## Background
Builders of packaging lines, feeders and small positioning tables need a compact AC servo motor for axes that start, stop and hold speed precisely. A separate drive in the cabinet supplies and protects it. We expect to make 20,000 a year.

## Goals
- Give 400 W: 1.27 N m continuously at 3000 rpm, with peaks of 3.81 N m.
- Report position with an incremental encoder of 2500 lines, with index and commutation signals, on 5 V.
- Carry 180 N across the shaft, 16.5 mm in front of the mounting face, and 90 N along it either way. Bearings last 10,000 h at full load and speed.
- Cost no more than 60 US dollars to make, tested.

## Constraints
- Mounting face: 60 mm square, pilot 50 h7 and 3 mm high, four 5.5 mm holes on a 70 mm circle.
- Shaft: 14 h6, ending 30 mm from the mounting face, with a 5 x 5 x 20 mm key and an M5 thread in its end. A hub pulled home must not touch the pilot.
- Room: 135 mm behind the mounting face and 70 mm above the shaft axis. Motors stand side by side at a pitch of 66 mm.
- Mass: 1.8 kg at most.
- Supply: three phases from the drive, up to 220 V.
- Customers keep their cables: a power plug with three phases and earth, and a 17-pole signal plug, both with nuts for a 20.5 x 0.75 mm thread. The cables run forward, over the motor.
- Continuous duty in air at 40 °C, on an aluminium plate of 250 x 250 x 6 mm, with the winding inside class F.
- Dust and splashes: IP54 for the body. The shaft exit faces a closed, dry coupling housing.
- All exposed metal of the body is earthed.

The designer's answer:

## What the torque and the shaft load ask

1. **Ratings.** 1.27 N m x 314 rad/s = 399 W, so the rotor can drive the load directly. A gearbox would use up length and add play.

2. **Shaft load.** The bearing centres lie 10 and 82 mm behind the mounting face, and the 180 N acts 16.5 mm in front of it. The front bearing carries 180 x 98.5 / 72 = 246 N and the rear one 180 x 26.5 / 72 = 66 N. The front bearing also locates the rotor, so it takes the 90 N of thrust plus 45 N of spring preload.

## Fitting 400 W into 135 mm

3. **Coils on single teeth.** Twelve teeth face ten poles, with one coil a tooth, and the end turns stand 6 mm off the 40 mm stack. A distributed winding would stand out about 15 mm at each end. That adds 18 mm to a 122 mm body and breaks the limit.

4. **Separate teeth.** In a one-piece stator the wire must enter through slot openings of about 1.2 mm, and the needle's path stays empty. I stamp each tooth as its own stack, wind it in the open and hook the teeth together by round dovetails. Each coil has 88 turns of 0.375 mm wire, 9.7 mm² of copper in a half slot that measures 18.8 mm² inside the film on its steel, or 52%.

5. **Current and heat.** A coil has 88 x 0.109 m of wire, so 1.5 ohm. A phase is two branches of two coils, again 1.5 ohm. The estimated torque constant is 0.45 N m/A hot, and rated torque plus the motor's own drag takes about 2.9 A. Copper loss is 3 x 2.9² x 1.5 x 1.4 = 53 W. At a needle-wound fill of 35% it would be 79 W. Back EMF at 3000 rpm is 0.48 / √3 x 314 = 87 V between leads, well under 220 V.

6. **Magnets on flats.** Ten neodymium magnets, 2.7 mm thick, are glued to a laminated core. A 0.3 mm stainless sleeve retains them and leaves a 0.4 mm air gap. Brass rings close both ends and take the balancing drill.

## Holding the rotor steady

7. **Front bearing 6002 (15 x 32 x 9).** With a catalogue rating of 5.6 kN, the equivalent load is 0.56 x 246 + 1.7 x 135 = 367 N, which gives about 19,700 h at 3000 rpm. A thin 15 x 24 x 5 bearing, rated near 2 kN, would save room but last under 2,000 h.

8. **Clamped front, sliding rear.** The front seat is 0.02 mm tight. Between 20 and 95 °C aluminium outgrows steel by 32 x 11e-6 x 75 = 0.026 mm, so the seat lets go when warm. A bevelled circlip therefore wedges a retainer and the outer ring against a lip, without end play. The rear 6200 slides in its seat under a wave washer, so the shaft can grow.

9. **Shaft in C45.** The highest nominal bending stress is at the 14.6 mm run-out under the front bearing's rear edge: about 4,550 N mm / 306 mm³ = 15 MPa. Even a fivefold notch effect makes that only 75 MPa, against the 250 MPa or so that C45 bears in rotating bending. The fixed 14 mm end, not strength, sets the diameters.

## A body in three lengths

10. **Extrusion between two castings.** The stator housing is extruded 6063-T6 with the tie-screw holes in its section. A die-cast tube would need draft along 70 mm and more boring. The flange and rear housing have pockets, hubs and ribs, so they are die-cast in A380. If a die costs 20,000 dollars, it adds 1 dollar a motor in the first year, less than milling either part from solid. This choice follows the cost aim.

11. **Aluminium throughout.** These parts weigh about 0.4 kg. In iron they would add about 0.65 kg and break the 1.8 kg limit.

12. **Four M3 x 80 tie screws.** They pass the flange and housing and enter the rear housing by 6.5 mm. At 1.5 kN each, joint friction holds 6000 x 0.15 x 0.03 = 27 N m against 3.81. The housing's 10 mm corner reliefs leave room for the M5 mounting screws, whose 8.5 mm heads clear it by 0.5 mm.

13. **Stator shrunk in.** The ring of teeth is 0.08 mm larger than its 55 mm seat. Heating the housing to 160 °C opens the seat by 55 x 23e-6 x 140 = 0.18 mm, so the stator drops in with 0.1 mm of play. With both at 120 °C it is nominally still 0.02 mm tight, enough for tens of N m, but the tolerances of bore and teeth can use that up. They must be set, and the least grip worked out, before release.

## Two plugs above, encoder below

14. **Elbow sockets over the encoder.** Their 25 mm bases stand 31 mm apart, 56 mm over both, inside the 60 mm width. They share their length with the encoder below. A separate 25 mm terminal section would make the motor 147 mm long. Straight upright sockets leave only 40 mm above the body for socket, plug and cable bend. The elbows reach 61.5 mm above the axis and point forward.

15. **Wiring without loose ends.** A four-layer ring board joins the coils in star. A three-pole header on it, rated 10 A against an estimated 9.3 A peak, reaches through the bearing wall. That is only 7% in hand, so the peak current is to be measured; above 10 A the header must grow. Both sockets come wired, and their plugs pass through 12.6 mm bushes. The earth lead has its own post.

16. **One chain of angles.** Keyway, core groove and encoder flat lie on one side of the shaft. The groove's edges are broken by 0.25 mm, as sharp ones would cut 0.13 mm into the radii at the root of the core's tongue. A key clocks the stator and dowels clock the end parts. Slots in the encoder's mount give 5° each way for the final setting.

17. **Seals and earth together.** O-rings seal the two spigots and the socket bases, with 20% squeeze. The cover's gasket goes from 1.5 to 1.15 mm at four metal lands, which also earth the cover. Joint faces and socket seats stay unpainted.

## Making

- Front flange, rear housing, cover: die-cast A380; the first two are then turned and drilled, the rear housing also milled.
- Stator housing: sawn extrusion, bored, reamed, painted.
- Tooth and rotor sheets: M400-50A, stamped and interlocked in progressive dies.
- Insulators and board cap: moulded PA6-GF30 V0.
- Connection board: four-layer FR4, etched and drilled.
- Shaft: turned, milled, ground. Balance rings and retainer: turned.
- Magnet sleeve: blanked, rolled, laser-welded. Gasket: die-cut. Labels: printed, die-cut.
- Bought: encoder, sockets, bearings, magnets, wire, slot liners, connectors, fasteners and seals.

## Assembly and service

1. Insulate and wind each tooth; slide the twelve together.
2. Solder on the board, add its cap, varnish and bake.
3. Press the dowels and the stator's key into the housing, heat it and drop the stator in from the rear.
4. Build, balance and magnetise the rotor, with its rear bearing on.
5. Fit front bearing, rotor, circlips and retainer to the flange.
6. Guide the stator over the rotor on a fixture; the 30 mm rear bearing passes the 33 mm bore.
7. Add the rear housing and tighten the tie screws crosswise.
8. Fit bushes, sockets, phase plug, earth terminal and encoder.
9. Hold the rotor with direct current, set the encoder angle, close the cover, test, and add the shaft key and labels.

For service, four screws open the encoder room.

## Check against the brief

- **1.27 N m at 3000 rpm, class F:** to be tested. The winding is estimated at 120 °C.
- **3.81 N m peak:** to be tested.
- **Encoder:** met, 2500 lines with A, B, Z, U, V, W on 5 V.
- **Shaft loads and 10,000 h:** met for fatigue, about 19,700 h at the front bearing. Grease life when hot is to be tested.
- **Cost:** not costed, so the 60 dollars aren't shown. Quotes for parts, assembly and test have to be added up first. Extrusion, castings and stamped stacks serve it.
- **Mounting face and shaft:** sizes met, with a 60 mm face, a pilot of 49.99 x 3 mm, four 5.5 mm holes on 70 mm and a 13.995 mm shaft that ends 30 mm out, with its 5 x 5 x 20 mm key and M5 thread. Hub clearance is not yet shown for every hub. A hub with a sharp-edged bore stops at the shaft's shoulder, 2 mm in front of the pilot. One with a 2 mm chamfer slides 1.85 mm over the shoulder's bevelled edge, which leaves 2 - 1.85 = 0.15 mm for the tolerances of shaft and flange, still to be set. A larger chamfer can let the hub touch, so the buyer has to say how large the hubs' chamfers are. Beyond 2 mm, the shoulder must move forward by the excess. A shoulder 1 mm in front of the pilot would leave that 0.15 mm at a chamfer of only 1 mm. The extra millimetre comes off the hub's seat, which is 25 mm long.
- **Room:** met, 122 of 135 mm behind the face, 61.5 of 70 mm above the axis, 60 mm wide at a pitch of 66 mm.
- **Mass:** met on an estimate of 1.5 kg against 1.8 kg.
- **Supply:** to be tested at peak torque; the back EMF is 87 V.
- **Cables:** met for the 20.5 x 0.75 mm threads, the 4 and 17 poles and the forward direction. Pin pattern, keys and pin assignment must still be compared with the customers' plugs.
- **IP54 body:** to be tested.
- **Earthing:** a metal path reaches every body part; its resistance is to be tested.

Trade-offs I accept:

- The shaft has no lip seal, only a 0.95 mm gap at the retainer and the bearing's own seal, so it needs the dry coupling housing.
- There is no temperature sensor; the drive's overload protection guards the winding.
- The wire runs at 1.45 A / 0.11 mm² = 13 A/mm², so the motor depends on its mounting plate for cooling.

Still open:

- The housing may reach 95 °C and the encoder 98 °C, against the encoder's 115 °C limit. Metal that hot burns at a touch, so the warning label carries the hot-surface sign. It also takes a guard that lets air through wherever a hand can reach the motor. None is in the model, and the buyer has yet to say whether the machines will have one.

design.py (build123d, millimetres) builds the pieces and their assembly, and ends with product, the parts list, where each made piece names the folder of its shop programs. Its other words: bodies: what moves as one, the first standing still; joins: how the copies of a body hold; joints: a tree, each at 0 in the pose drawn; cables: drawn only; order: each copy with the way it comes from, and how far; show: about six seconds of the product at work; stands: false if it is held, hung or bolted down; mounted: what a wall, door or bench holds; yearly: how many are made in a year; spec: the ratings, loads, sizes and flows of such a product; drives: what moves each axis; tools: tool points with their payload. Part 1 of 2:

FILE: design.py
"""AC servo motor: 60 mm flange, 400 W, 1.27 N m at 3000 rpm, 2500-line encoder, two elbow sockets.

Pieces are drawn as seen from the rear: z runs rearward along the shaft, y is up.
A station (..._AT) is a distance behind the mounting face.
"""

import functools
import math

from build123d import *


# Body
FRAME = 60
HALF = FRAME / 2
LOBE = 20  # half width of the four lobes between the corner reliefs
LOBE_R, RELIEF_R = 2.5, 3
HOUSING_AT, REAR_AT, LENGTH = 7, 77, 122
HOUSING_LENGTH = REAR_AT - HOUSING_AT
TIE_CIRCLE, TIE_ANGLE, TIE_LENGTH = 61.5, 32, 80
TIE_HOLE, TIE_SINK, TIE_SINK_DEPTH = 3.4, 5.8, 3.5
SEAM = 0.5  # chamfer round the housing's front end
DOWEL, DOWEL_LENGTH, DOWEL_OUT, DOWEL_HOLE = 2, 8, 3.5, 2.1  # one in each end of the housing clocks its shield
DOWEL_SEAT, DOWEL_DEPTH = DOWEL - 0.02, 6  # reamed
STATOR_KEY_AT, STATOR_KEY_LENGTH, STATOR_KEY_OUT = 44, 3, 0.8  # a dowel under the rating label clocks the stator
STOCK = 0.4  # left on cast and extruded faces that are machined
LEAD_IN, CAST_BLEND = 0.3, 0.5
PITCH = {2.5: 0.45, 3: 0.5, 5: 0.8}
DRILL_POINT = 118
STANDING = (Align.CENTER, Align.CENTER, Align.MIN)

# Front flange; pilot and holes are the 60-frame servo face: 50 h7 x 3, four 5.5 holes on a 70 circle
FLANGE_R, FLANGE_DRAFT = 5, 1.5
PILOT, PILOT_HEIGHT = 49.99, 3
MOUNT_CIRCLE, MOUNT_HOLE, MOUNT_CHAMFER = 70, 5.5, 0.4
MOUNT_CORE = 4.9
POCKET_IN, POCKET_OUT = 36, 46.6
RIBS, RIB_WIDTH, RIB_DROP = 8, 2.2, 0.6
FLANGE_WALL, FLANGE_HUB, FLANGE_HUB_END, FLANGE_LIP = 3, 37, 15.7, 27
HUB_CHAMFER = 1.5  # keeps the hub 2.4 from the coils' ends
BACK_RIB_END = 8

# Spigots and their O-rings
FRONT_SPIGOT, REAR_SPIGOT = 54, 55.5  # the bores at the housing's ends
SPIGOT_LENGTH, SPIGOT_WALL, SPIGOT_PLAY = 4, 2.6, 0.04
CORD, GROOVE_DEPTH, GROOVE_WIDTH, GROOVE_LAND = 1, 0.8, 1.5, 1.1

# Bearings, sealed on both sides: bore, outside, width, inner ring's outside
FRONT_BEARING = (15, 32, 9, 20.4)  # 6002
REAR_BEARING = (10, 30, 9, 16.4)  # 6200
BALL = 4.76
FRONT_SEAT = FRONT_BEARING[1] - 0.02  # N7; with the k5 journal it takes 11 um of the C3 bearing's 18
FRONT_BEARING_AT, REAR_BEARING_AT = 5.5, 77.5
FRONT_BEARING_END = FRONT_BEARING_AT + FRONT_BEARING[2]
REAR_BEARING_END = REAR_BEARING_AT + REAR_BEARING[2]
RETAINER_AT, RETAINER_HOLE = 3, 16.8
RETAINER_D, RETAINER_WEB, RETAINER_RECESS = 31.9, 0.9, 27.5
RETAINER_HEIGHT = FRONT_BEARING_AT - RETAINER_AT
BORE_CLIP_T, BORE_CLIP_OD = 1.2, 33.7  # outline to DIN 472, 32
# The circlip's rim is bevelled: it opens along the groove's sloping flank until retainer and outer ring are wedged against the lip
CLIP_BEVEL, CLIP_BEVEL_FROM, BORE_CLIP_GROOVE, BORE_CLIP_GROOVE_END = 15, 31.6, 34.6, RETAINER_AT + 0.3  # takes up +0.12 to -0.09
SHAFT_CLIP_T, SHAFT_CLIP_GROOVE, SHAFT_CLIP_SLOT = 1, 14.3, 1.1  # DIN 471, 15
WAVE_OD, WAVE_ID, WAVE_T, WAVE_HIGH = 29.6, 24.7, 0.35, 1.5  # 2.55 high when free, 45 N as fitted

# Stator
TEETH, SHEET, SHEETS = 12, 0.5, 80
STACK_AT, STACK = 22.5, SHEET * SHEETS
STACK_END = STACK_AT + STACK
TOOTH_STACK = (STACK - SHEET, STACK)  # least and greatest height: the die ends each stack by height, so that the cap stays clear of the rear spigot
INTERLOCK, INTERLOCK_HEIGHT = 1.2, 0.25  # half-sheared pegs; the die presses each sheet into the one before
TOOTH_LOCKS = [(0, 18.8), (0, 23.4)]
STATOR_SEAT, STATOR_BORE = 55, 33  # the stator passes the rear O-ring's bore without touching it
STATOR_OD = STATOR_SEAT + 0.08  # shrink fit: 0.1 of play with the housing at 160 C, still 0.02 tight with both at 120 C
TOOTH_WIDTH, SLOT_IN, SLOT_OUT = 4.6, 17.7, 24
SHOE_WIDTH, SHOE_TIP = 7.4, 17
TONGUE, TONGUE_AT, TONGUE_OUT = 1.1, 26.2, 0.35  # a round dovetail: its centre stands out from the joint
BACK_SLOT, BACK_SLOT_FLOOR = DOWEL + 0.05, 25.2  # takes the insulators' tenons and the stator key
TENON_END, TENON_LENGTH = 26.3, 1.5
LINER, FLAP_PLAY = 0.15, 0.03  # film thickness; room to the middle of the slot
FLAP_TIPS = (21.2, 18.2)  # the shoe's flap and the yoke's flap lap by 3 over the coil
LINER_LAP, FLAP_LAP = 2.4, 4.6  # past the stack: the back up to the end turns, legs and flaps between them
SADDLE, SADDLE_R, CHEEK = 2.8, 0.5, 1
CHEEK_IN, CHEEK_OUT, CHEEK_IN_HEIGHT, CHEEK_HEIGHT = 8.8, 11.6, 4.8, 6  # the next tooth's tongue slides past the outer cheek's end
POST_HEIGHT = 6.9
PILOT_PEG, PILOT_PEG_AT, PILOT_PEG_LENGTH, PILOT_HOLE = 1.1, 24.8, 2.2, 1.2  # the pegs enter the board 0.4 before the pins
PIN, PIN_LENGTH, PIN_DEPTH, PIN_SPAN, PIN_AT, PIN_BOSS = 0.8, 6, 3.3, 6, 25, 2.2
PIN_PRESS = 0.01  # on the plain shank; the pin's knurl stands 0.1 proud of it and bites
WIRE, TURNS = 0.375, 88  # 1.53 ohm a coil; two in series and two branches a phase give 0.48 N m/A cold, 0.45 hot
COIL_BUILD = (2, 3.55)  # at the shoe and at the yoke
BOARD_OD, BOARD_ID, BOARD_T, PIN_HOLE = 52.8, 34, 1.2, 1.1
BOARD_AT = STACK_END + POST_HEIGHT
BOARD_END = BOARD_AT + BOARD_T
CAP_AT, CAP_END, CAP_WALL, CAP_OD, CAP_DRAFT = 64.5, 72.6, 0.85, REAR_SPIGOT - 0.5, 0.7  # covers pins, wraps and pads: 3 or more of path to the frame
HEADER, HEADER_RADIUS, HEADER_ANGLE = (13, 4.6, 12), 21.2, 47.5  # stands on the board and reaches through the rear bearing wall
HEADER_PITCH, HEADER_PIN, HEADER_TAIL, HEADER_PIN_LENGTH = 4.2, 0.9, 0.7, 12  # leaves 2.6 between the phases' pads
HEADER_PINS = {"U": -HEADER_PITCH, "V": 0, "W": HEADER_PITCH}
PHASE_PLUG, PHASE_PLUG_DEPTH, PHASE_CONTACT = (11.4, 3.2, 16), 7, (1.8, 11)
FIRST_TOOTH = 60  # angle of coil 1

# Rotor
POLES, CORE_FLAT, CORE_RADIUS = 10, 13, 14.2
CORE_STACK = (STACK, STACK + SHEET)  # least and greatest height
MAGNET_WIDTH, MAGNET_CROWN = 7.4, 15.72
MAGNET_LENGTH = STACK - 0.2  # shorter than any core, which alone stops the second balance ring
GLUE = 0.02
SLEEVE_BORE, SLEEVE_T, SLEEVE_LAP = 31.6, 0.3, 2  # leaves an air gap of 0.4
RING_OD, RING_WIDTH, RING_PRESS = SLEEVE_BORE - 0.1, 5, 0.04
SPLINE_WIDTH, SPLINE_FLOOR, SPLINE_FLARE = 4, 6.9, (0.5, 1.5)
SPLINE_BREAK = 0.25  # on the groove's edges; clears the radii at the root of the core's tongue
CORE_LOCKS, CORE_LOCK_RADIUS = 5, 10.6

# Shaft; its end is 14 h6 x 30 with a DIN 6885 key and a DIN 332 M5 centre
SHAFT_END, SHAFT_OUT, TIP_CHAMFER = 13.995, 30, 1
NECK, NECK_AT = 14.9, -PILOT_HEIGHT - 2  # a hub that is pulled home stops clear of the pilot, with up to 2 of chamfer in its bore
JOURNAL_FIT = 0.005  # k5
COLLAR, CORE_SEAT, REAR_NECK, STUB, STUB_END = 19, 16, 13.5, 7.99, 101
STUB_FLAT, STUB_FLAT_LENGTH = 3.4, 3.5  # in line with the core's groove, it clocks the encoder to the magnets
UNDERCUT_WIDTH, UNDERCUT_DEPTH = 1.1, 0.2
KEY_WIDTH, KEY_LENGTH, KEY_DEPTH, KEY_AT = 5, 20, 3, -16.5
KEYWAY = KEY_WIDTH - 0.02  # P9
TIP_THREAD, TIP_CENTRE = (5, 11.5), 8.1  # thread and depth; mouth of the centre
STUB_THREAD, STUB_CENTRE = (3, 8), 4.5

# Rear housing, measured from its joint face
COVER_T, GASKET_T = 4, 1.15
REAR_LENGTH = LENGTH - REAR_AT - COVER_T - GASKET_T
EAR_FOOT, EAR_TOP, EAR_R, EAR_SLOPE = 18.5, 28.7, 2, 7  # the die parts where the ears' slope ends
REAR_DRAFT, NOSE_DRAFT, ROOM_DRAFT = 0.8, 1.2, 1.5
ROOM_HALF, ROOM_TOP, ROOM_EAR, ROOM_R = 26.4, 26.8, 22.2, 1.8
SCREW_RIB, SCREW_RIB_AT, COVER_BOSS_AT, TIE_BOSS_END = 5.2, 21.6, 11.8, 11.5
REAR_WALL, REAR_HUB, REAR_HUB_END, SHAFT_PASSAGE, WAVE_LEDGE = 3, 35.6, 14, 12, 23
POST_RADIUS, POST_ANGLES, POST_D, POST_END = 22, (0, 180, 270), 6, 14.5  # two for the encoder, one for earth
WINDOW_PLAY = 0.6  # round the phase header
CABLE_HOLE, CABLE_HOLE_DEPTH = 14, 6  # the plugs and the earth terminal pass through its bush
TIE_DEPTH, POST_DEPTH, SOCKET_DEPTH, COVER_DEPTH = 7.5, 7.7, 6.2, 6  # tapped depths
REAR_SEAT = REAR_BEARING[1] + 0.01  # H7: the outer ring slides
REAR_SEAT_END = REAR_BEARING_END + WAVE_HIGH - REAR_AT

# Cover
COVER_HALF, COVER_DRAFT = 29.9, 3
COVER_SCREWS = (51.8, 31.2)
COVER_HOLE, COVER_SINK = 2.9, 5.7
TAB_LENGTH, TAB_T, TAB_HEIGHT, TAB_PLAY = 14, 1.8, 3, 0.3
COVER_LAND = 4.9  # four unpainted lands take the screws' force and earth the cover
COVER_SCREW_LENGTH = 10
GASKET_FREE, GASKET_HOLE = 1.5, COVER_LAND + 0.1  # 50 Shore A, squeezed 23% at the lands and 18% farthest from them

# Elbow sockets, measured from the middle of their seat
SOCKET_SPAN, SOCKET_AT = 31, 96.5
SOCKET_BASE, SOCKET_BASE_TOP, SOCKET_SCREWS = 25, 4, 20
SOCKET_AXIS, ELBOW_D, ELBOW_NOSE = 20, 23, 21
ELBOW_BORE, ARM_BORE = 17, 13
SOCKET_SEAL = 20  # bore of the O-ring in the base, whose bare underside bears on the bare seat
SCALLOP_R, SCALLOP_SPAN, SCALLOP_AT = 4, 23, -10.5  # they let the two front screws and their key pass
ELBOW_CONE, ELBOW_END, RED_END, THREAD_END, MOUTH = (-7.5, -12), -18.5, -23.5, -30, -34
BARREL_D, BARREL_BORE, BARREL_THREAD, BARREL_PITCH, RED_D = 19, 16.8, 20.5, 0.75, 21.8
SHROUD_D, SHROUD_BORE, INSERT_FLOOR = 15.2, 13.4, -25.5
INSERT_END, BARREL_END, CONTACT_END = -15.5, -15, -12
TAIL_SHROUD_END, TAIL_CHAMBER = -9.5, 2.6  # the power insert encloses each crimp
EARTH_LINK_AT, EARTH_LINK_T, EARTH_LINK_WIDTH = -17.5, 0.3, 2.6
CONTACT_TIP = -32
POWER_PIN, POWER_SPAN, SIGNAL_PIN = 1.5, 6, 0.7
SIGNAL_RINGS = ((4.9, 10, 90), (2.75, 6, 0), (0, 1, 0))  # radius, pins, first angle
BUSH_BORE, BUSH_GRIP, BUSH_LENGTH, BUSH_BARB, BUSH_RIM = 12.6, 4.1, 5.4, 0.45, (16.4, 0.8)  # lines the cable hole
BUSH_FINGER, BUSH_SLIT = 4, 1.2
SMALL_WASHER = (4.8, 2.6, 0.6)  # outside, hole, thickness
LOCK_WASHER = (5.6, 3.1, 1)

# Encoder, measured from its spring plate
ENCODER_AT = REAR_AT + POST_END
ENCODER_D, ENCODER_HUB, SPRING_T = 35, 12, 0.3
FLEXURE, FLEXURE_ARM, FLEXURE_RING, FLEXURE_SPOKE, FLEXURE_NECK = 24.6, 0.6, (14, 20), 3, 4  # square of arms; the ring that ties its corners
ENCODER_FOOT_AT, WING_WIDTH, PHASING = 14, 9, 5  # the wings' slots give 5 degrees each way
ENCODER_BASE, ENCODER_CAP, ENCODER_END = 2, 8, 17
ENCODER_SCREW_AT, DISC_D, DISC_AT = 13, 30, 9.5
PLUG, PLUG_AT, PLUG_DEPTH, PLUG_PITCH, PLUG_GRIP = (11, 4.2, 5.5), (-7.5, 8), 3, 1.25, 0.04
EARTH_TURN, TERMINAL_T, TERMINAL_BARREL, TERMINAL_END = 22, 0.75, 3.3, 9

# Labels: width, length, station of the middle; drawn blank, the warning label is printed with the hot-surface sign
WARNING_LABEL, RATING_LABEL, LABEL_T = (20, 8, 12.5), (20, 18, 38), 0.1


def slope(degrees):
    return math.tan(math.radians(degrees))


def polar(radius, degrees):
    return radius * math.cos(math.radians(degrees)), radius * math.sin(math.radians(degrees))


def grid(x, y):
    return [(i * x / 2, j * y / 2) for i, j in ((1, 1), (-1, 1), (-1, -1), (1, -1))]


TIE_HOLES = [polar(TIE_CIRCLE / 2, TIE_ANGLE + 90 * k) for k in range(4)]
DOWEL_AT = polar(TIE_CIRCLE / 2, 180 - TIE_ANGLE)
MOUNT_HOLES = [polar(MOUNT_CIRCLE / 2, 45 + 90 * k) for k in range(4)]
POSTS = [polar(POST_RADIUS, a) for a in POST_ANGLES]
COVER_HOLES = grid(*COVER_SCREWS)
SOCKETS = [(side * SOCKET_SPAN / 2, SOCKET_AT - REAR_AT) for side in (1, -1)]  # power, signal: x and z on the rear housing
SOCKET_HOLES = [(x + i, z + j) for x, z in SOCKETS for i, j in grid(SOCKET_SCREWS, SOCKET_SCREWS)]
POWER_PINS = grid(POWER_SPAN, POWER_SPAN)
SIGNAL_PINS = [polar(r, first + 360 * k / n) for r, n, first in SIGNAL_RINGS for k in range(n)]
TOOTH_ANGLES = [FIRST_TOOTH + 360 * k / TEETH for k in range(TEETH)]
PIN_SPREAD, PIN_RADIUS = math.degrees(math.atan2(PIN_SPAN / 2, PIN_AT)), math.hypot(PIN_SPAN / 2, PIN_AT)
HEADER_PADS = {phase: (math.hypot(x, HEADER_RADIUS), HEADER_ANGLE - math.degrees(math.atan2(x, HEADER_RADIUS))) for phase, x in HEADER_PINS.items()}  # radius, angle
ROTOR_LOCKS = [polar(CORE_LOCK_RADIUS, 270 + 360 * k / CORE_LOCKS) for k in range(CORE_LOCKS)]


def half_section(points):
    """A face for revolving about z, from (radius, z) corners."""
    with BuildSketch(Plane.XZ) as section:
        with BuildLine():
            Polyline(*points, close=True)
        make_face()
    return section.sketch.face()


def outline(corners, z=0):
    """A flat face at z from (x, y, corner radius) corners, counter-clockwise."""
    with BuildSketch(Plane.XY.offset(z)) as flat:
        Polygon(*[c[:2] for c in corners], align=None)
        for x, y, radius in corners:
            if radius:
                fillet(flat.vertices().sort_by_distance((x, y, 0))[0], radius)
    return flat.sketch.face()


def both_sides(right):
    """The corners of a right half, bottom to top, and their mirror image."""
    return [*right, *[(-x, y, r) for x, y, r in reversed(right)]]


def lower_lobes(half):
    lobe = half - (HALF - LOBE)
    return [(lobe, -half, LOBE_R), (lobe, -lobe, RELIEF_R), (half, -lobe, LOBE_R)]


def cross_corners(top=HALF):
    return both_sides([*lower_lobes(HALF), (HALF, LOBE, LOBE_R), (LOBE, LOBE, RELIEF_R), (LOBE, top, LOBE_R)])


def drill_depth(d, depth):
    """Depth of the tap drill's full diameter under a thread."""
    return depth + 2 * PITCH[d]


def tapped_hole(d, depth, centre=0):
    """A blind thread from z = 0 down, with its tap drill's point and, on a shaft, a 60 degree centre."""
    core, drilled = (d - PITCH[d]) / 2, drill_depth(d, depth)
    mouth = [(centre / 2, 0), (d / 2, -(centre - d) / 2 / slope(30))] if centre else [(d / 2, 0)]
    with BuildPart() as hole:
        revolve(half_section([(0, 0), *mouth, (d / 2, -depth), (core, -depth), (core, -drilled), (0, -drilled - core / slope(DRILL_POINT / 2))]), Axis.Z)
    return hole.part


def dowel_hole():
    """A shield's blind hole for its dowel, from z = 0 down, with a lead-in."""
    r, depth = DOWEL_HOLE / 2, DOWEL_OUT + 0.5
    with BuildPart() as hole:
        revolve(half_section([(0, 0), (r + LEAD_IN, 0), (r, -LEAD_IN), (r, -depth), (0, -depth - r / slope(DRILL_POINT / 2))]), Axis.Z)
    return hole.part


def spigot_profile(bore, face, way):
    """(radius, z) along a spigot that stands on z = face, from its tip to its root."""
    r, tip = (bore - SPIGOT_PLAY) / 2, face + way * SPIGOT_LENGTH
    near, far, floor = tip - way * GROOVE_LAND, tip - way * (GROOVE_LAND + GROOVE_WIDTH), bore / 2 - GROOVE_DEPTH
    return [(r - LEAD_IN, tip), (r, tip - way * LEAD_IN), (r, near), (floor, near), (floor, far), (r, far), (r, face)]


def rim(builder, radius, z):
    """The round edge at this radius and z."""
    return builder.edges().filter_by(GeomType.CIRCLE).sort_by_distance((radius, 0, z))[0]


def flip(at=(0, 0, 0)):
    """A place whose z points forward."""
    return Location(at, (0, 180, 0))


def on_top(x, z, y=HALF):
    """A place on top of the body whose z points up."""
    return Location((x, y, z), (-90, 0, 0))


# ---------------------------------------------------------------- front flange

def flange_core():
    """The cored bearing bore."""
    mouth, floor, lip = FRONT_BEARING[1] / 2 - 0.25, FRONT_BEARING_END - STOCK, FLANGE_LIP / 2
    with BuildPart() as core:
        revolve(half_section([(0, -PILOT_HEIGHT), (mouth, -PILOT_HEIGHT), (mouth - 0.5, floor), (lip + 0.1, floor), (lip, FLANGE_HUB_END), (0, FLANGE_HUB_END)]), Axis.Z)
        fillet(rim(core, mouth - 0.5, floor), CAST_BLEND)
    return core.part


def flange_casting():
    front, back, tip = -PILOT_HEIGHT, HOUSING_AT + STOCK, HOUSING_AT + SPIGOT_LENGTH
    pilot, spigot, hub = PILOT / 2 + STOCK, FRONT_SPIGOT / 2 + STOCK, FLANGE_HUB / 2
    inside = FRONT_SPIGOT / 2 - SPIGOT_WALL
    with BuildPart() as flange:
        with BuildSketch(Plane.XY.offset(-STOCK)):
            RectangleRounded(FRAME, FRAME, FLANGE_R)
        extrude(amount=back + STOCK, taper=FLANGE_DRAFT)
        revolve(half_section([(0, front), (pilot - 0.1, front), (pilot + 0.1, 0), (spigot + 0.1, HOUSING_AT), (spigot - 0.1, tip),
                              (hub, tip), (hub - 0.2, FLANGE_HUB_END - HUB_CHAMFER), (hub - 0.2 - HUB_CHAMFER, FLANGE_HUB_END), (0, FLANGE_HUB_END)]), Axis.Z)
        fillet(flange.edges(Select.NEW), CAST_BLEND)
        # ring pockets, front and back
        face_pocket = half_section([(POCKET_IN / 2, front), (POCKET_OUT / 2, front), (POCKET_OUT / 2 - 0.3, 0.2), (POCKET_IN / 2 + 0.3, 0.2)])
        revolve(face_pocket.fillet_2d(0.7, face_pocket.vertices().group_by(Axis.Z)[-1]), Axis.Z, mode=Mode.SUBTRACT)
        back_pocket = half_section([(hub, tip), (inside, tip), (inside - 0.45, FLANGE_WALL), (hub + 0.45, FLANGE_WALL)])
        revolve(back_pocket.fillet_2d(1, back_pocket.vertices().group_by(Axis.Z)[0]), Axis.Z, mode=Mode.SUBTRACT)
        # ribs across both pockets
        with BuildPart(mode=Mode.PRIVATE) as rib:
            with BuildSketch(Plane.YZ.offset(POCKET_IN / 2 - 0.5)) as section:
                w = RIB_WIDTH / 2
                Polygon((w - 0.15, front + RIB_DROP), (w + 0.25, 1.5), (w - 0.15, BACK_RIB_END), (0.15 - w, BACK_RIB_END), (-w - 0.25, 1.5), (0.15 - w, front + RIB_DROP), align=None)
                fillet(section.vertices().group_by(Axis.Y)[0] + section.vertices().group_by(Axis.Y)[-1], 0.7)
            extrude(amount=inside - POCKET_IN / 2 + 0.55)
        with PolarLocations(0, RIBS, 180 / RIBS):
            add(rib.part)
        fillet(flange.edges(Select.NEW), CAST_BLEND)
        add(flange_core(), mode=Mode.SUBTRACT)
        with Locations(*[(x, y, HOUSING_AT / 2) for x, y in MOUNT_HOLES]):
            Cone(MOUNT_CORE / 2 - 0.35, MOUNT_CORE / 2, back + STOCK, mode=Mode.SUBTRACT)
    return flange.part


PILOT_PROFILE = [(PILOT / 2 - LEAD_IN, -PILOT_HEIGHT), (PILOT / 2, LEAD_IN - PILOT_HEIGHT), (PILOT / 2, 0)]
SEAT_PROFILE = [(FRONT_SEAT / 2 + LEAD_IN, -PILOT_HEIGHT), (FRONT_SEAT / 2, LEAD_IN - PILOT_HEIGHT), (FRONT_SEAT / 2, FRONT_BEARING_END)]
FRONT_SPIGOT_PROFILE = spigot_profile(FRONT_SPIGOT, HOUSING_AT, 1)
CLIP_FLANK = [(d / 2, RETAINER_AT - BORE_CLIP_T + (d - CLIP_BEVEL_FROM) / 2 * slope(CLIP_BEVEL)) for d in (CLIP_BEVEL_FROM, BORE_CLIP_GROOVE)]


def make_front_flange():
    with BuildPart() as flange:
        add(flange_casting())
        # turned: mounting face and pilot, joint face and spigot, bearing seat, circlip groove
        revolve(half_section([*PILOT_PROFILE, (FRAME, 0), (FRAME, -PILOT_HEIGHT)]), Axis.Z, mode=Mode.SUBTRACT)
        revolve(half_section([*FRONT_SPIGOT_PROFILE, (FRAME, HOUSING_AT), (FRAME, HOUSING_AT + SPIGOT_LENGTH)]), Axis.Z, mode=Mode.SUBTRACT)
        revolve(half_section([*SEAT_PROFILE, (0, FRONT_BEARING_END), (0, -PILOT_HEIGHT)]), Axis.Z, mode=Mode.SUBTRACT)
        revolve(half_section([*CLIP_FLANK, *[(r, BORE_CLIP_GROOVE_END) for r, _ in CLIP_FLANK[::-1]]]), Axis.Z, mode=Mode.SUBTRACT)
        with Locations(*[flip((x, y, 0)) for x, y in MOUNT_HOLES]):
            CounterSinkHole(MOUNT_HOLE / 2, MOUNT_HOLE / 2 + MOUNT_CHAMFER, HOUSING_AT + 1, 90)
        with Locations(*[flip((x, y, 0)) for x, y in TIE_HOLES]):
            CounterBoreHole(TIE_HOLE / 2, TIE_SINK / 2, TIE_SINK_DEPTH, HOUSING_AT + 1)
        with Locations((*DOWEL_AT, HOUSING_AT)):
            add(dowel_hole(), mode=Mode.SUBTRACT)
    return flange.part


# ---------------------------------------------------------------- stator housing

STATOR_STOP = STACK_AT - HOUSING_AT
HOUSING_PROFILE = [(FRONT_SPIGOT / 2 + 0.4, 0), (FRONT_SPIGOT / 2, 1), (FRONT_SPIGOT / 2, STATOR_STOP), (STATOR_SEAT / 2, STATOR_STOP),
                   (STATOR_SEAT / 2, STATOR_STOP + STACK), (REAR_SPIGOT / 2, STATOR_STOP + STACK + 1), (REAR_SPIGOT / 2, HOUSING_LENGTH - 1), (REAR_SPIGOT / 2 + 0.4, HOUSING_LENGTH)]


def make_stator_housing():
    with BuildPart() as housing:
        extrude(outline(cross_corners()), HOUSING_LENGTH)
        chamfer(housing.faces().sort_by(Axis.Z)[0].edges(), SEAM)
        revolve(half_section([*HOUSING_PROFILE, (0, HOUSING_LENGTH), (0, 0)]), Axis.Z, mode=Mode.SUBTRACT)
        with Locations(*[(x, y, HOUSING_LENGTH) for x, y in TIE_HOLES]):
            Hole(TIE_HOLE / 2, HOUSING_LENGTH)
        with Locations(flip((*DOWEL_AT, 0)), Pos(*DOWEL_AT, HOUSING_LENGTH), on_top(0, STATOR_KEY_AT - HOUSING_AT)):
            CounterSinkHole(DOWEL_SEAT / 2, DOWEL_SEAT / 2 + LEAD_IN, DOWEL_DEPTH, 90)
    return housing.part


# ---------------------------------------------------------------- rear housing and cover

def room_corners():
    """The mouth of the encoder room: bosses for the cover screws at the sides, ribs for the inner socket screws on top."""
    lobe, rib = ROOM_HALF - (HALF - LOBE), (SOCKET_SPAN - SOCKET_SCREWS) / 2
    right = [(lobe, -ROOM_HALF), (lobe, -LOBE - 1), (ROOM_EAR, -COVER_BOSS_AT - 3), (ROOM_EAR, -COVER_BOSS_AT), (ROOM_HALF, -COVER_BOSS_AT),
             (ROOM_HALF, COVER_BOSS_AT), (ROOM_EAR, COVER_BOSS_AT), (ROOM_EAR, ROOM_TOP), (rib + SCREW_RIB / 2, ROOM_TOP),
             (rib + SCREW_RIB / 2, SCREW_RIB_AT), (rib - SCREW_RIB / 2, SCREW_RIB_AT), (rib - SCREW_RIB / 2, ROOM_TOP)]
    return both_sides([(x, y, ROOM_R) for x, y in right])


def header_opening(play, z):
    """A flat face at z that clears the phase header all round."""
    with BuildSketch(Plane.XY.offset(z)) as opening:
        with PolarLocations(HEADER_RADIUS, 1, HEADER_ANGLE):
            RectangleRounded(HEADER[1] + 2 * play, HEADER[0] + 2 * play, 0.6 + play)
    return opening.sketch.face()


@functools.cache
def rear_room():
    """What the die's core forms: the encoder room, the pockets round the hub and the window for the phase header."""
    with BuildPart() as room:
        extrude(outline(room_corners(), REAR_LENGTH + STOCK), -(REAR_LENGTH + STOCK - REAR_WALL), taper=ROOM_DRAFT)
        fillet(room.faces().sort_by(Axis.Z)[0].edges(), 0.6)
        with BuildSketch(Plane.XY.offset(REAR_HUB_END)) as hub:
            Circle(REAR_HUB / 2)
            for angle in POST_ANGLES:
                Rectangle(HALF, POST_D + 0.4, rotation=angle, align=(Align.MIN, Align.CENTER))
            fillet(hub.vertices().filter_by(lambda v: math.hypot(v.X, v.Y) < REAR_HUB / 2 + 1 and abs(v.X * v.Y) > 1), 1.5)
        extrude(amount=REAR_WALL - REAR_HUB_END, taper=-2, mode=Mode.SUBTRACT)
        fillet(room.edges(Select.NEW), CAST_BLEND)
        with Locations(*[(x, y, REAR_WALL) for x, y in TIE_HOLES[1::2]]):
            Cone(POST_D / 2 + 0.4, POST_D / 2, TIE_BOSS_END - REAR_WALL, align=STANDING, mode=Mode.SUBTRACT)
        fillet(room.edges(Select.NEW), CAST_BLEND)
        # the wall follows the ears' sloping fronts
        for side in (-1, 1):
            with BuildSketch(Plane.YZ.offset(side * (LOBE - REAR_WALL))):
                Polygon((LOBE - 0.5, REAR_WALL), (HALF, REAR_WALL), (HALF, REAR_WALL + EAR_SLOPE), align=None)
            extrude(amount=side * (HALF - LOBE), mode=Mode.SUBTRACT)
        with Locations(*[(x, y, (REAR_HUB_END + POST_END + STOCK) / 2) for x, y in POSTS]):
            Cone(POST_D / 2 + 0.1, POST_D / 2, POST_END + STOCK - REAR_HUB_END, mode=Mode.SUBTRACT)
        extrude(header_opening(WINDOW_PLAY, REAR_WALL + 0.6), -REAR_WALL - 1.6, taper=3)
    return room.part


def rear_core():
    """The cored bearing pocket and shaft passage."""
    mouth, ledge, floor, passage = REAR_SEAT / 2 - 0.25, REAR_SEAT_END - STOCK, REAR_SEAT_END + 0.5, SHAFT_PASSAGE / 2
    with BuildPart() as core:
        revolve(half_section([(0, 0), (mouth, 0), (mouth - 0.45, ledge), (WAVE_LEDGE / 2, ledge), (WAVE_LEDGE / 2 - 0.3, floor),
                              (passage + 0.25, floor), (passage, REAR_HUB_END), (0, REAR_HUB_END)]), Axis.Z)
        fillet([rim(core, mouth - 0.45, ledge), rim(core, WAVE_LEDGE / 2 - 0.3, floor)], CAST_BLEND)
    return core.part


REAR_CAST_TOP = HALF + 0.7  # the socket seat before it is milled


def rear_casting():
    eared = outline(both_sides([*lower_lobes(HALF), (HALF, EAR_FOOT, 0), (EAR_TOP, REAR_CAST_TOP, EAR_R)]), EAR_SLOPE)
    spigot, inside = REAR_SPIGOT / 2 + STOCK, REAR_SPIGOT / 2 - SPIGOT_WALL
    with BuildPart() as rear:
        extrude(eared, -EAR_SLOPE - STOCK, taper=NOSE_DRAFT)
        # the housing's upper corner reliefs run out in the ears' sloping fronts
        split(bisect_by=Plane(origin=(0, LOBE, 0), z_dir=(0, -EAR_SLOPE, REAR_CAST_TOP - LOBE)))
        extrude(outline(cross_corners(REAR_CAST_TOP), EAR_SLOPE), -EAR_SLOPE - STOCK, taper=NOSE_DRAFT)
        extrude(eared, REAR_LENGTH + STOCK - EAR_SLOPE, taper=REAR_DRAFT)
        revolve(half_section([(0, -SPIGOT_LENGTH), (spigot - 0.1, -SPIGOT_LENGTH), (spigot + 0.1, 0), (0, 0)]), Axis.Z)
        fillet(rear.edges(Select.NEW), CAST_BLEND)
        recess = half_section([(0, -SPIGOT_LENGTH), (inside, -SPIGOT_LENGTH), (inside - 0.35, 0), (0, 0)])
        revolve(recess.fillet_2d(0.8, recess.vertices().group_by(Axis.Z)[-1].sort_by(Axis.X)[-1:]), Axis.Z, mode=Mode.SUBTRACT)
        add([rear_room(), rear_core()], mode=Mode.SUBTRACT)
    return rear.part


REAR_SPIGOT_PROFILE = spigot_profile(REAR_SPIGOT, 0, -1)
REAR_SEAT_PROFILE = [(REAR_SEAT / 2 + LEAD_IN, 0), (REAR_SEAT / 2, LEAD_IN), (REAR_SEAT / 2, REAR_SEAT_END)]


def make_rear_housing():
    with BuildPart() as rear:
        add(rear_casting())
        # turned: joint face and spigot, bearing seat
        revolve(half_section([*REAR_SPIGOT_PROFILE, (FRAME, 0), (FRAME, -SPIGOT_LENGTH)]), Axis.Z, mode=Mode.SUBTRACT)
        revolve(half_section([*REAR_SEAT_PROFILE, (0, REAR_SEAT_END), (0, 0)]), Axis.Z, mode=Mode.SUBTRACT)
        # milled: cover face, socket seat, posts
        split(bisect_by=Plane.XY.offset(REAR_LENGTH), keep=Keep.BOTTOM)
        split(bisect_by=Plane.ZX.offset(HALF), keep=Keep.BOTTOM)
        with Locations(*[(x, y, POST_END + 0.5) for x, y in POSTS]):
            Cylinder(POST_D / 2 + 0.2, 1, mode=Mode.SUBTRACT)
        with Locations(*[flip((x, y, 0)) for x, y in TIE_HOLES]):
            add(tapped_hole(3, TIE_DEPTH), mode=Mode.SUBTRACT)
        with Locations(*[(x, y, POST_END) for x, y in POSTS]):
            CounterBoreHole((3 - PITCH[3]) / 2, 3 / 2, POST_DEPTH, POST_END)  # M3, drilled through from the front
        with Locations(*[(x, y, REAR_LENGTH) for x, y in COVER_HOLES]):
            add(tapped_hole(2.5, COVER_DEPTH), mode=Mode.SUBTRACT)
        with Locations(*[on_top(x, z) for x, z in SOCKET_HOLES]):
            add(tapped_hole(2.5, SOCKET_DEPTH), mode=Mode.SUBTRACT)
        with Locations(*[on_top(x, z) for x, z in SOCKETS]):
            CounterSinkHole(CABLE_HOLE / 2, CABLE_HOLE / 2 + LEAD_IN, CABLE_HOLE_DEPTH, 90)
        with Locations(flip((*DOWEL_AT, 0))):
            add(dowel_hole(), mode=Mode.SUBTRACT)
    return rear.part


def cover_corners(half=COVER_HALF):
    inset = HALF - half
    return both_sides([*lower_lobes(half), (half, LOBE - 1 - inset, LOBE_R), (half - 2.8, LOBE + 1.5 - inset, LOBE_R), (half - 3.4, half, LOBE_R)])


def make_encoder_cover():
    side = ROOM_HALF - TAB_PLAY - TAB_T / 2
    with BuildPart() as cover:
        extrude(outline(cover_corners()), COVER_T, taper=COVER_DRAFT)
        fillet(cover.faces().sort_by(Axis.Z)[-1].edges(), 0.8)
        # four tabs centre it in the room's mouth
        with BuildSketch():
            with Locations((0, -side), (0, SCREW_RIB_AT - TAB_PLAY - TAB_T / 2)):
                SlotOverall(TAB_LENGTH, TAB_T)
            with Locations((-side, 0), (side, 0)):
                SlotOverall(TAB_LENGTH, TAB_T, rotation=90)
        extrude(amount=-TAB_HEIGHT, taper=6)
        fillet([e for w in cover.faces().filter_by(Plane.XY).sort_by(Axis.Z)[-2].inner_wires() for e in w.edges()], 0.5)
        with Locations(*[(x, y, -GASKET_T / 2) for x, y in COVER_HOLES]):
            Cone(COVER_LAND / 2 - 0.05, COVER_LAND / 2, GASKET_T)
        with Locations(*[(x, y, COVER_T) for x, y in COVER_HOLES]):
            add(cover_hole(), mode=Mode.SUBTRACT)
    return cover.part


def cover_hole():
    """A cored ISO 10642 countersink."""
    seat, depth = (COVER_SINK - COVER_HOLE) / 2, COVER_T + GASKET_T
    with BuildPart() as hole:
        revolve(half_section([(0, 0), (COVER_SINK / 2, 0), (COVER_HOLE / 2, -seat), (COVER_HOLE / 2 - 0.1, -depth), (0, -depth)]), Axis.Z)
    return hole.part


GASKET_CORNERS = cover_corners(COVER_HALF - 0.3)


def make_cover_gasket():
    with BuildPart() as gasket:
        extrude(outline(GASKET_CORNERS), GASKET_FREE)
        extrude(outline(room_corners()), GASKET_FREE, mode=Mode.SUBTRACT)
        with Locations(*COVER_HOLES):
            Hole(GASKET_HOLE / 2)
    return gasket.part


# ---------------------------------------------------------------- stator; a tooth points along y

def lamination(flat, locks, last):
    """One sheet with its interlocks. The last of a stack has holes in their place, so that the next stack comes free."""
    with BuildPart() as sheet:
        extrude(flat, SHEET)
        with Locations(*locks):
            Cylinder(INTERLOCK / 2, SHEET if last else INTERLOCK_HEIGHT, align=STANDING, mode=Mode.SUBTRACT)
            if not last:
                with Locations((0, 0, SHEET)):
                    Cylinder(INTERLOCK / 2, INTERLOCK_HEIGHT, align=STANDING)
    return sheet.part


def tooth_outline():
    edge, neck, shoe = 90 - 180 / TEETH, TOOTH_WIDTH / 2, SHOE_WIDTH / 2
    tip = (shoe, math.sqrt((STATOR_BORE / 2) ** 2 - shoe**2))
    with BuildSketch() as flat:
        with BuildLine():
            RadiusArc((0, STATOR_BORE / 2), tip, STATOR_BORE / 2)
            Polyline(tip, (shoe + 0.2, SHOE_TIP), (neck, SLOT_IN), (neck, SLOT_OUT), (SLOT_OUT / slope(edge), SLOT_OUT), polar(STATOR_OD / 2, edge))
            RadiusArc(polar(STATOR_OD / 2, edge), (0, STATOR_OD / 2), -STATOR_OD / 2)
            mirror(about=Plane.YZ)
        make_face()
        with Locations((0, BACK_SLOT_FLOOR)):
            Rectangle(BACK_SLOT, HALF, align=(Align.CENTER, Align.MIN), mode=Mode.SUBTRACT)
        fillet(flat.vertices().filter_by(lambda v: 0.5 < abs(v.X) < shoe + 0.5), 0.3)
        # tongue and groove hook each yoke to the next
        with Locations(Rot(Z=edge) * Pos(TONGUE_AT, -TONGUE_OUT)):
            Circle(TONGUE / 2)
        with Locations(Rot(Z=180 - edge) * Pos(TONGUE_AT, -TONGUE_OUT)):
            Circle(TONGUE / 2 + 0.01, mode=Mode.SUBTRACT)
    return flat.sketch.face()


def make_tooth_lamination():
    return lamination(tooth_outline(), TOOTH_LOCKS, last=False)


def make_tooth_end_lamination():
    return lamination(tooth_outline(), TOOTH_LOCKS, last=True)


COIL_IN, COIL_OUT, COIL_CORE = SLOT_IN + LINER, SLOT_OUT - LINER, TOOTH_WIDTH + 2 * LINER


def saddle_pocket():
    """Cores the saddle out from the side that lies on the stack."""
    with BuildPart() as pocket:
        with BuildSketch():
            with Locations((0, (SLOT_IN + SLOT_OUT) / 2)):
                RectangleRounded(TOOTH_WIDTH - 2 * CHEEK, SLOT_OUT - SLOT_IN - 0.4, 0.5)
        extrude(amount=SADDLE - CHEEK, taper=2)
        fillet(pocket.faces().sort_by(Axis.Z)[-1].edges(), 0.3)
    return pocket.part


def make_tooth_insulator():
    with BuildPart() as insulator:
        with BuildSketch(Plane.XZ.offset(-SLOT_IN + CHEEK / 2)) as saddle:
            Trapezoid(TOOTH_WIDTH, SADDLE, 89, align=(Align.CENTER, Align.MIN))
            fillet(saddle.vertices().group_by(Axis.Y)[-1], SADDLE_R)
        extrude(amount=-(SLOT_OUT - SLOT_IN + CHEEK))
        add(saddle_pocket(), mode=Mode.SUBTRACT)
        with BuildSketch():
            with Locations((0, SLOT_IN - CHEEK / 2)):
                RectangleRounded(CHEEK_IN, CHEEK, 0.3)
        extrude(amount=CHEEK_IN_HEIGHT, taper=0.8)
        with BuildSketch():
            with Locations((0, SLOT_OUT + CHEEK / 2)):
                RectangleRounded(CHEEK_OUT, CHEEK, 0.3)
        extrude(amount=CHEEK_HEIGHT, taper=0.8)
        with Locations(*[(side * PIN_SPAN / 2, PIN_AT + 0.15, 0) for side in (-1, 1)]):
            Cone(PIN_BOSS / 2, PIN_BOSS / 2 - 0.08, CHEEK_HEIGHT, align=STANDING)
        # the post carries the connection board, and its peg pilots it
        with BuildSketch():
            with Locations((0, TENON_END)):
                RectangleRounded(BACK_SLOT, TENON_END - SLOT_OUT - 0.1, 0.8, align=(Align.CENTER, Align.MAX))
        extrude(amount=POST_HEIGHT, taper=0.8)
        r, top = PILOT_PEG / 2, POST_HEIGHT + PILOT_PEG_LENGTH
        peg = half_section([(0, POST_HEIGHT), (r, POST_HEIGHT), (r - 0.02, POST_HEIGHT + BOARD_T), (r / 2, top), (0, top)])
        revolve(Pos(Y=PILOT_PEG_AT) * peg, Axis((0, PILOT_PEG_AT, 0), (0, 0, 1)))
        # the tenon fills the slot in the tooth's back, so that the insulator cannot swivel
        with BuildSketch():
            with Locations((0, TENON_END)):
                RectangleRounded(BACK_SLOT, TENON_END - BACK_SLOT_FLOOR, 0.3, align=(Align.CENTER, Align.MAX))
        extrude(amount=-TENON_LENGTH, taper=0.8)
        chamfer(insulator.faces().sort_by(Axis.Z)[0].edges(), 0.2)
        with Locations(*[(side * PIN_SPAN / 2, PIN_AT, CHEEK_HEIGHT) for side in (-1, 1)]):
            Hole((PIN - PIN_PRESS) / 2, PIN_DEPTH)
    return insulator.part


def make_slot_liner():
    """A wrap of film round one side of a coil: a back on the tooth's flank, legs on shoe and yoke, and two flaps that are folded over after winding."""
    back, (shoe_tip, yoke_tip), half_pitch = TOOTH_WIDTH / 2, FLAP_TIPS, 180 / TEETH

    def flap(y, layers, radius=0):
        """A corner so many films, and the gaps between them, inside the middle of the slot."""
        depth = FLAP_PLAY + LINER * math.ceil(layers / 2) + 0.01 * (layers // 2)
        return y * slope(half_pitch) - depth / math.cos(math.radians(half_pitch)), y, radius

    outside = [flap(yoke_tip, 0), flap(SLOT_OUT, 0, 1.5 * LINER), (back, SLOT_OUT, 2 * LINER), (back, SLOT_IN, 2 * LINER), flap(SLOT_IN, 2, 1.5 * LINER), flap(shoe_tip, 2)]
    inside = [flap(shoe_tip, 3), flap(COIL_IN, 3, LINER / 2), (back + LINER, COIL_IN, LINER), (back + LINER, COIL_OUT, LINER), flap(COIL_OUT, 1, LINER / 2), flap(yoke_tip, 1)]
    with BuildPart() as liner:
        extrude(outline(outside + inside), STACK / 2 + FLAP_LAP, both=True)
        # the back is cut short where the end turns cross it
        with Locations(*[(back, (SLOT_IN + SLOT_OUT) / 2, side * (STACK / 2 + LINER_LAP + FLAP_LAP / 2)) for side in (-1, 1)]):
            Box(6 * LINER, HALF, FLAP_LAP, mode=Mode.SUBTRACT)
    return liner.part


def make_coil():
    """z = 0 at the middle of the stack; both wire ends are wrapped round the pins."""
    window, wrap = STACK + 2 * SADDLE, STACK / 2 + CHEEK_HEIGHT
    with BuildPart() as coil:
        for y, build in zip((COIL_IN + 0.1, COIL_OUT - 0.1), COIL_BUILD):
            with BuildSketch(Plane.XZ.offset(-y)):
                RectangleRounded(COIL_CORE + 2 * build, window + 1.8 * build, SADDLE_R + build)
        loft()
        with BuildSketch(Plane.XZ):
            RectangleRounded(COIL_CORE, window, SADDLE_R)
        extrude(amount=-HALF, mode=Mode.SUBTRACT)
        for x in (-PIN_SPAN / 2, PIN_SPAN / 2):
            with BuildLine() as end:
                FilletPolyline((x, COIL_OUT - 1, wrap - 2), (x, COIL_OUT - 1, wrap + WIRE), (x, PIN_AT - PIN / 2 - WIRE / 2, wrap + WIRE), radius=0.6)
            with BuildSketch(Plane(origin=end.line @ 0)):
                Circle(WIRE / 2)
            sweep()
            with BuildSketch(Plane.XY.offset(wrap)):
                with Locations((x, PIN_AT)):
                    Circle(PIN / 2 + WIRE)
                    Circle(PIN / 2 + GLUE, mode=Mode.SUBTRACT)
            extrude(amount=2 * WIRE)
    return coil.part


def make_pin(d, length):
    with BuildPart() as pin:
        Cylinder(d / 2, length, align=STANDING)
        fillet(pin.edges().sort_by(Axis.Z)[0], 0.4 * d)
    return pin.part


def make_terminal_pin():
    r, point = PIN / 2, 0.5
    with BuildPart() as pin:
        revolve(half_section([(0, 0), (r / 3, 0), (r, point), (r, PIN_LENGTH - point), (r / 3, PIN_LENGTH), (0, PIN_LENGTH)]), Axis.Z)
    return pin.part


def make_connection_board():
    with BuildPart() as board:
        with BuildSketch():
            Circle(BOARD_OD / 2)
            Circle(BOARD_ID / 2, mode=Mode.SUBTRACT)
            with Locations(*[polar(PIN_RADIUS, a + side * PIN_SPREAD) for a in TOOTH_ANGLES for side in (-1, 1)], *[polar(*pad) for pad in HEADER_PADS.values()]):
                Circle(PIN_HOLE / 2, mode=Mode.SUBTRACT)
            with PolarLocations(PILOT_PEG_AT, TEETH, FIRST_TOOTH):
                Circle(PILOT_HOLE / 2, mode=Mode.SUBTRACT)
        extrude(amount=BOARD_T)
    return board.part


CAP_HEIGHT = CAP_END - CAP_AT


def cap_room():
    """What the mould's core forms: the room over the board, the hole for the rotor and the header's window."""
    roof, foot, hole, skirt = CAP_HEIGHT - CAP_WALL, BOARD_END - CAP_AT, BOARD_ID / 2, CAP_OD / 2 - CAP_WALL
    section = half_section([(0, 0), (skirt + 0.2, 0), (skirt, 0.4), (skirt - roof * slope(CAP_DRAFT), roof), (hole + CAP_WALL + 0.05, roof), (hole + CAP_WALL, foot),
                            (hole, foot), (hole - 0.05, CAP_HEIGHT), (0, CAP_HEIGHT)])
    with BuildPart() as room:
        revolve(section.fillet_2d(0.3, section.vertices().group_by(Axis.Z)[-2]), Axis.Z)
        extrude(header_opening(0.15, roof), CAP_WALL, taper=2)
    return room.part


def make_board_cap():
    """Its skirt lies between the pins and the bore, its roof between them and the rear spigot; its inner rim stands on the board."""
    with BuildPart() as cap:
        Cone(CAP_OD / 2, CAP_OD / 2 - CAP_HEIGHT * slope(CAP_DRAFT), CAP_HEIGHT, align=STANDING)
        fillet(cap.faces().sort_by(Axis.Z)[-1].edges(), 1)
        add(cap_room(), mode=Mode.SUBTRACT)
    return cap.part


# ---------------------------------------------------------------- rotor

RING_AT, RING_END = STACK_AT - RING_WIDTH, STACK_END + RING_WIDTH
# diameter, from, to, chamfer at its free end
FRONT_STEPS = [(SHAFT_END, -SHAFT_OUT, NECK_AT, TIP_CHAMFER), (NECK, NECK_AT, FRONT_BEARING_AT, LEAD_IN),
               (FRONT_BEARING[0] + JOURNAL_FIT, FRONT_BEARING_AT, FRONT_BEARING_END, 0), (COLLAR, FRONT_BEARING_END, RING_AT, 0)]
REAR_STEPS = [(STUB, STUB_END, REAR_BEARING_END, 0.5), (REAR_BEARING[0] + JOURNAL_FIT, REAR_BEARING_END, REAR_BEARING_AT, LEAD_IN),
              (REAR_NECK, REAR_BEARING_AT, RING_END + 1, 0), (CORE_SEAT, RING_END + 1, RING_AT, 0.5)]
# diameter at the floor, front flank: wheel run-outs at the ground shoulders, then the circlip's groove
SHAFT_GROOVES = [(d - 2 * UNDERCUT_DEPTH, min(end, end + math.copysign(UNDERCUT_WIDTH, start - end)))
                 for d, start, end, _ in (FRONT_STEPS[0], FRONT_STEPS[2], REAR_STEPS[0], REAR_STEPS[1], REAR_STEPS[3])]
SHAFT_GROOVES.append((SHAFT_CLIP_GROOVE, FRONT_BEARING_AT - SHAFT_CLIP_SLOT))
SPLINE_ENDS = (STACK_AT - 1, RING_END + 2)  # centres of the groove's round ends
SPLINE_MOUTH = [(0, RING_END + 1 - SPLINE_FLARE[1]), (SPLINE_FLARE[0], RING_END + 1)]  # a lead-in for the core's tongue


def step_profile(steps):
    """(radius, z) along stepped diameters, from the shaft's end inward."""
    points = []
    for d, start, end, edge in steps:
        points += [(d / 2 - edge, start)] * bool(edge) + [(d / 2, start + math.copysign(edge, end - start)), (d / 2, end)]
    return points


def make_shaft():
    with BuildPart() as shaft:
        revolve(half_section([(0, -SHAFT_OUT), *step_profile(FRONT_STEPS), *step_profile(REAR_STEPS)[::-1], (0, STUB_END)]), Axis.Z)
        for d, z in SHAFT_GROOVES:
            revolve(half_section([(d / 2, z), (COLLAR, z), (COLLAR, z + UNDERCUT_WIDTH), (d / 2, z + UNDERCUT_WIDTH)]), Axis.Z, mode=Mode.SUBTRACT)
        with Locations(flip((0, 0, -SHAFT_OUT))):
            add(tapped_hole(*TIP_THREAD, TIP_CENTRE), mode=Mode.SUBTRACT)
        with Locations((0, 0, STUB_END)):
            add(tapped_hole(*STUB_THREAD, STUB_CENTRE), mode=Mode.SUBTRACT)
        # the keyway, the groove for the laminations' tongues and the encoder's flat face +y
        with BuildSketch(Plane.ZX.offset(SHAFT_END / 2 - KEY_DEPTH)):
            with Locations((KEY_AT, 0)):
                SlotCenterToCenter(KEY_LENGTH - KEY_WIDTH, KEYWAY)
        with BuildSketch(Plane.ZX.offset(SPLINE_FLOOR)):
            with Locations((sum(SPLINE_ENDS) / 2, 0)):
                SlotCenterToCenter(SPLINE_ENDS[1] - SPLINE_ENDS[0], SPLINE_WIDTH)
            Polygon(*[(z, side * (SPLINE_WIDTH / 2 + out)) for side in (-1, 1) for out, z in SPLINE_MOUTH[::-side]], align=None)
        with BuildSketch(Plane.ZX.offset(STUB_FLAT)):
            with Locations((STUB_END, 0)):
                Rectangle(2 * STUB_FLAT_LENGTH, STUB)
        extrude(amount=COLLAR, mode=Mode.SUBTRACT)
        # the groove's edges are broken along the core
        wide = SPLINE_WIDTH / 2 + SPLINE_BREAK
        high = math.sqrt((CORE_SEAT / 2) ** 2 - wide**2)
        bevel = outline(both_sides([(wide - 0.5, high - 0.5, 0), (wide + 0.5, high + 0.5, 0)]), STACK_AT - 0.5)
        extrude(bevel, SPLINE_ENDS[1] - STACK_AT, mode=Mode.SUBTRACT)
    return shaft.part

def core_outline():
    with BuildSketch() as flat:
        Circle(CORE_RADIUS)
        with PolarLocations(CORE_FLAT, POLES, 90):
            Rectangle(4, MAGNET_WIDTH + 0.1, align=(Align.MIN, Align.CENTER), mode=Mode.SUBTRACT)
        fillet(flat.vertices(), 0.25)
        with BuildSketch(mode=Mode.SUBTRACT) as bore:
            Circle(CORE_SEAT / 2 + GLUE)
            with Locations((0, SPLINE_FLOOR + 0.15)):
                Rectangle(SPLINE_WIDTH - 2 * GLUE, 2, align=(Align.CENTER, Align.MIN), mode=Mode.SUBTRACT)
            fillet(bore.vertices().filter_by(lambda v: v.Y > 1), 0.25)
    return flat.sketch.face()


def make_rotor_lamination():
    return lamination(core_outline(), ROTOR_LOCKS, last=False)


def make_rotor_end_lamination():
    return lamination(core_outline(), ROTOR_LOCKS, last=True)


def make_magnet():
    with BuildPart() as magnet:
        with BuildSketch() as loaf:
            Circle(MAGNET_CROWN)
            with Locations((0, CORE_FLAT)):
                Rectangle(MAGNET_WIDTH, 4, align=(Align.CENTER, Align.MIN), mode=Mode.INTERSECT)
            fillet(loaf.vertices(), 0.3)
        extrude(amount=MAGNET_LENGTH)
    return magnet.part


def make_magnet_sleeve():
    with BuildPart() as sleeve:
        with BuildSketch():
            Circle(SLEEVE_BORE / 2 + SLEEVE_T)
            Circle(SLEEVE_BORE / 2, mode=Mode.SUBTRACT)
        extrude(amount=STACK + 2 * SLEEVE_LAP)
    return sleeve.part


def make_balance_ring():
    with BuildPart() as ring:
        with BuildSketch():
            Circle(RING_OD / 2)
            Circle((CORE_SEAT - RING_PRESS) / 2, mode=Mode.SUBTRACT)
        extrude(amount=RING_WIDTH)
        chamfer(ring.edges().filter_by(GeomType.CIRCLE), LEAD_IN)
    return ring.part


def make_bearing_retainer():
    """Its rim bears on the outer ring; its recess clears the inner ring and the shaft circlip."""
    r, hole, recess = RETAINER_D / 2, RETAINER_HOLE / 2, RETAINER_RECESS / 2
    with BuildPart() as retainer:
        revolve(half_section([(hole, 0), (r, 0), (r, RETAINER_HEIGHT - LEAD_IN), (r - LEAD_IN, RETAINER_HEIGHT), (recess, RETAINER_HEIGHT),
                              (recess, RETAINER_WEB), (hole, RETAINER_WEB)]), Axis.Z)
    return retainer.part


def make_label(width, length):
    with BuildPart() as label:
        with BuildSketch():
            RectangleRounded(width, length, 2)
        extrude(amount=LABEL_T)
    return label.part


def make_warning_label():
    return make_label(*WARNING_LABEL[:2])


def make_rating_label():
    return make_label(*RATING_LABEL[:2])


# ---------------------------------------------------------------- bought: elbow sockets; y is up, the barrel points to -z

def make_lead_bush():
    r, bore, collar, top = CABLE_HOLE / 2 - 0.05, BUSH_BORE / 2, BUSH_RIM[0] / 2, BUSH_RIM[1]
    with BuildPart() as bush:
        revolve(half_section([(bore, -BUSH_LENGTH), (r - 0.1, -BUSH_LENGTH), (r + BUSH_BARB, -BUSH_GRIP), (bore, -BUSH_GRIP)]), Axis.Z)
        Box(BUSH_FINGER, 2 * CABLE_HOLE, 2 * BUSH_LENGTH, mode=Mode.INTERSECT)
        revolve(half_section([(bore, -BUSH_LENGTH), (r - 0.2, -BUSH_LENGTH), (r, -BUSH_GRIP), (r, 0), (collar, 0), (collar, top - LEAD_IN), (collar - LEAD_IN, top),
                              (bore + LEAD_IN, top), (bore, top - LEAD_IN)]), Axis.Z)
        # slits leave a springy finger behind each of the two barbs
        with GridLocations(BUSH_FINGER + BUSH_SLIT, 0, 2, 1):
            Box(BUSH_SLIT, 2 * CABLE_HOLE, BUSH_LENGTH, align=(Align.CENTER, Align.CENTER, Align.MAX), mode=Mode.SUBTRACT)
    return bush.part


def domed_post(radius, foot):
    """A round post along y that ends in a half ball about the barrel's axis."""
    with BuildPart() as post:
        with BuildSketch():
            with BuildLine():
                Polyline((0, SOCKET_AXIS + radius), (0, foot), (radius, foot), (radius, SOCKET_AXIS))
                RadiusArc((radius, SOCKET_AXIS), (0, SOCKET_AXIS + radius), -radius)
            make_face()
        revolve(axis=Axis.Y)
    return post.part


def make_elbow():
    head, nose, bore = ELBOW_D / 2 - 0.1, ELBOW_NOSE / 2, ARM_BORE / 2
    barrel_axis = Axis((0, SOCKET_AXIS, 0), (0, 0, 1))
    with BuildPart() as elbow:
        with BuildSketch(Plane.ZX):
            RectangleRounded(SOCKET_BASE, SOCKET_BASE, 1.2)
            with GridLocations(SOCKET_SCREWS, SOCKET_SCREWS, 2, 2):
                Circle(1.4, mode=Mode.SUBTRACT)
        extrude(amount=SOCKET_BASE_TOP)
        with BuildSketch(Plane.ZX):
            Circle((SOCKET_SEAL + CORD + GROOVE_WIDTH) / 2)
            Circle((SOCKET_SEAL + CORD - GROOVE_WIDTH) / 2, mode=Mode.SUBTRACT)
        extrude(amount=GROOVE_DEPTH, mode=Mode.SUBTRACT)
        add(domed_post(ELBOW_D / 2, SOCKET_BASE_TOP))
        arm = half_section([(0, 0), (head, 0), (head, ELBOW_CONE[0]), (nose, ELBOW_CONE[1]), (nose, ELBOW_END), (0, ELBOW_END)])
        revolve(Pos(Y=SOCKET_AXIS) * arm, barrel_axis)
        with Locations(*[on_top(side * SCALLOP_SPAN / 2, SCALLOP_AT, SOCKET_AXIS) for side in (-1, 1)]):
            Cylinder(SCALLOP_R, ELBOW_D, mode=Mode.SUBTRACT)
        add(domed_post(ELBOW_BORE / 2, 0), mode=Mode.SUBTRACT)
        way = half_section([(0, 0), (bore, 0), (bore, BARREL_END), (BARREL_D / 2, BARREL_END), (BARREL_D / 2, ELBOW_END), (0, ELBOW_END)])
        revolve(Pos(Y=SOCKET_AXIS) * way, barrel_axis, mode=Mode.SUBTRACT)
    return elbow.part


def make_barrel():
    r, crest, bore = BARREL_D / 2, BARREL_THREAD / 2, BARREL_BORE / 2
    ridges = [(crest - 0.45 * (k % 2 == 0), THREAD_END + k * BARREL_PITCH / 2) for k in range(2 * int((RED_END - THREAD_END) / BARREL_PITCH) + 1)]
    with BuildPart() as barrel:
        revolve(half_section([(bore, MOUTH + 0.3), (bore + 0.3, MOUTH), (r - 0.3, MOUTH), (r, MOUTH + 0.3), (r, THREAD_END), *ridges,
                              (crest, RED_END - 0.2), (crest, RED_END), (r, RED_END), (r, BARREL_END), (bore, BARREL_END)]), Axis.Z)
        with Locations((0, -r, MOUTH)):
            Box(1.6, 3, 1.6, mode=Mode.SUBTRACT)  # notch that clocks the plug
    return barrel.part


def make_red_ring():
    with BuildPart() as ring:
        with BuildSketch(Plane.XY.offset(RED_END)):
            Circle(RED_D / 2)
            Circle(BARREL_D / 2, mode=Mode.SUBTRACT)
        extrude(amount=ELBOW_END - RED_END)
        fillet(ring.edges().filter_by(GeomType.CIRCLE).group_by(SortBy.RADIUS)[-1], 0.6)
    return ring.part
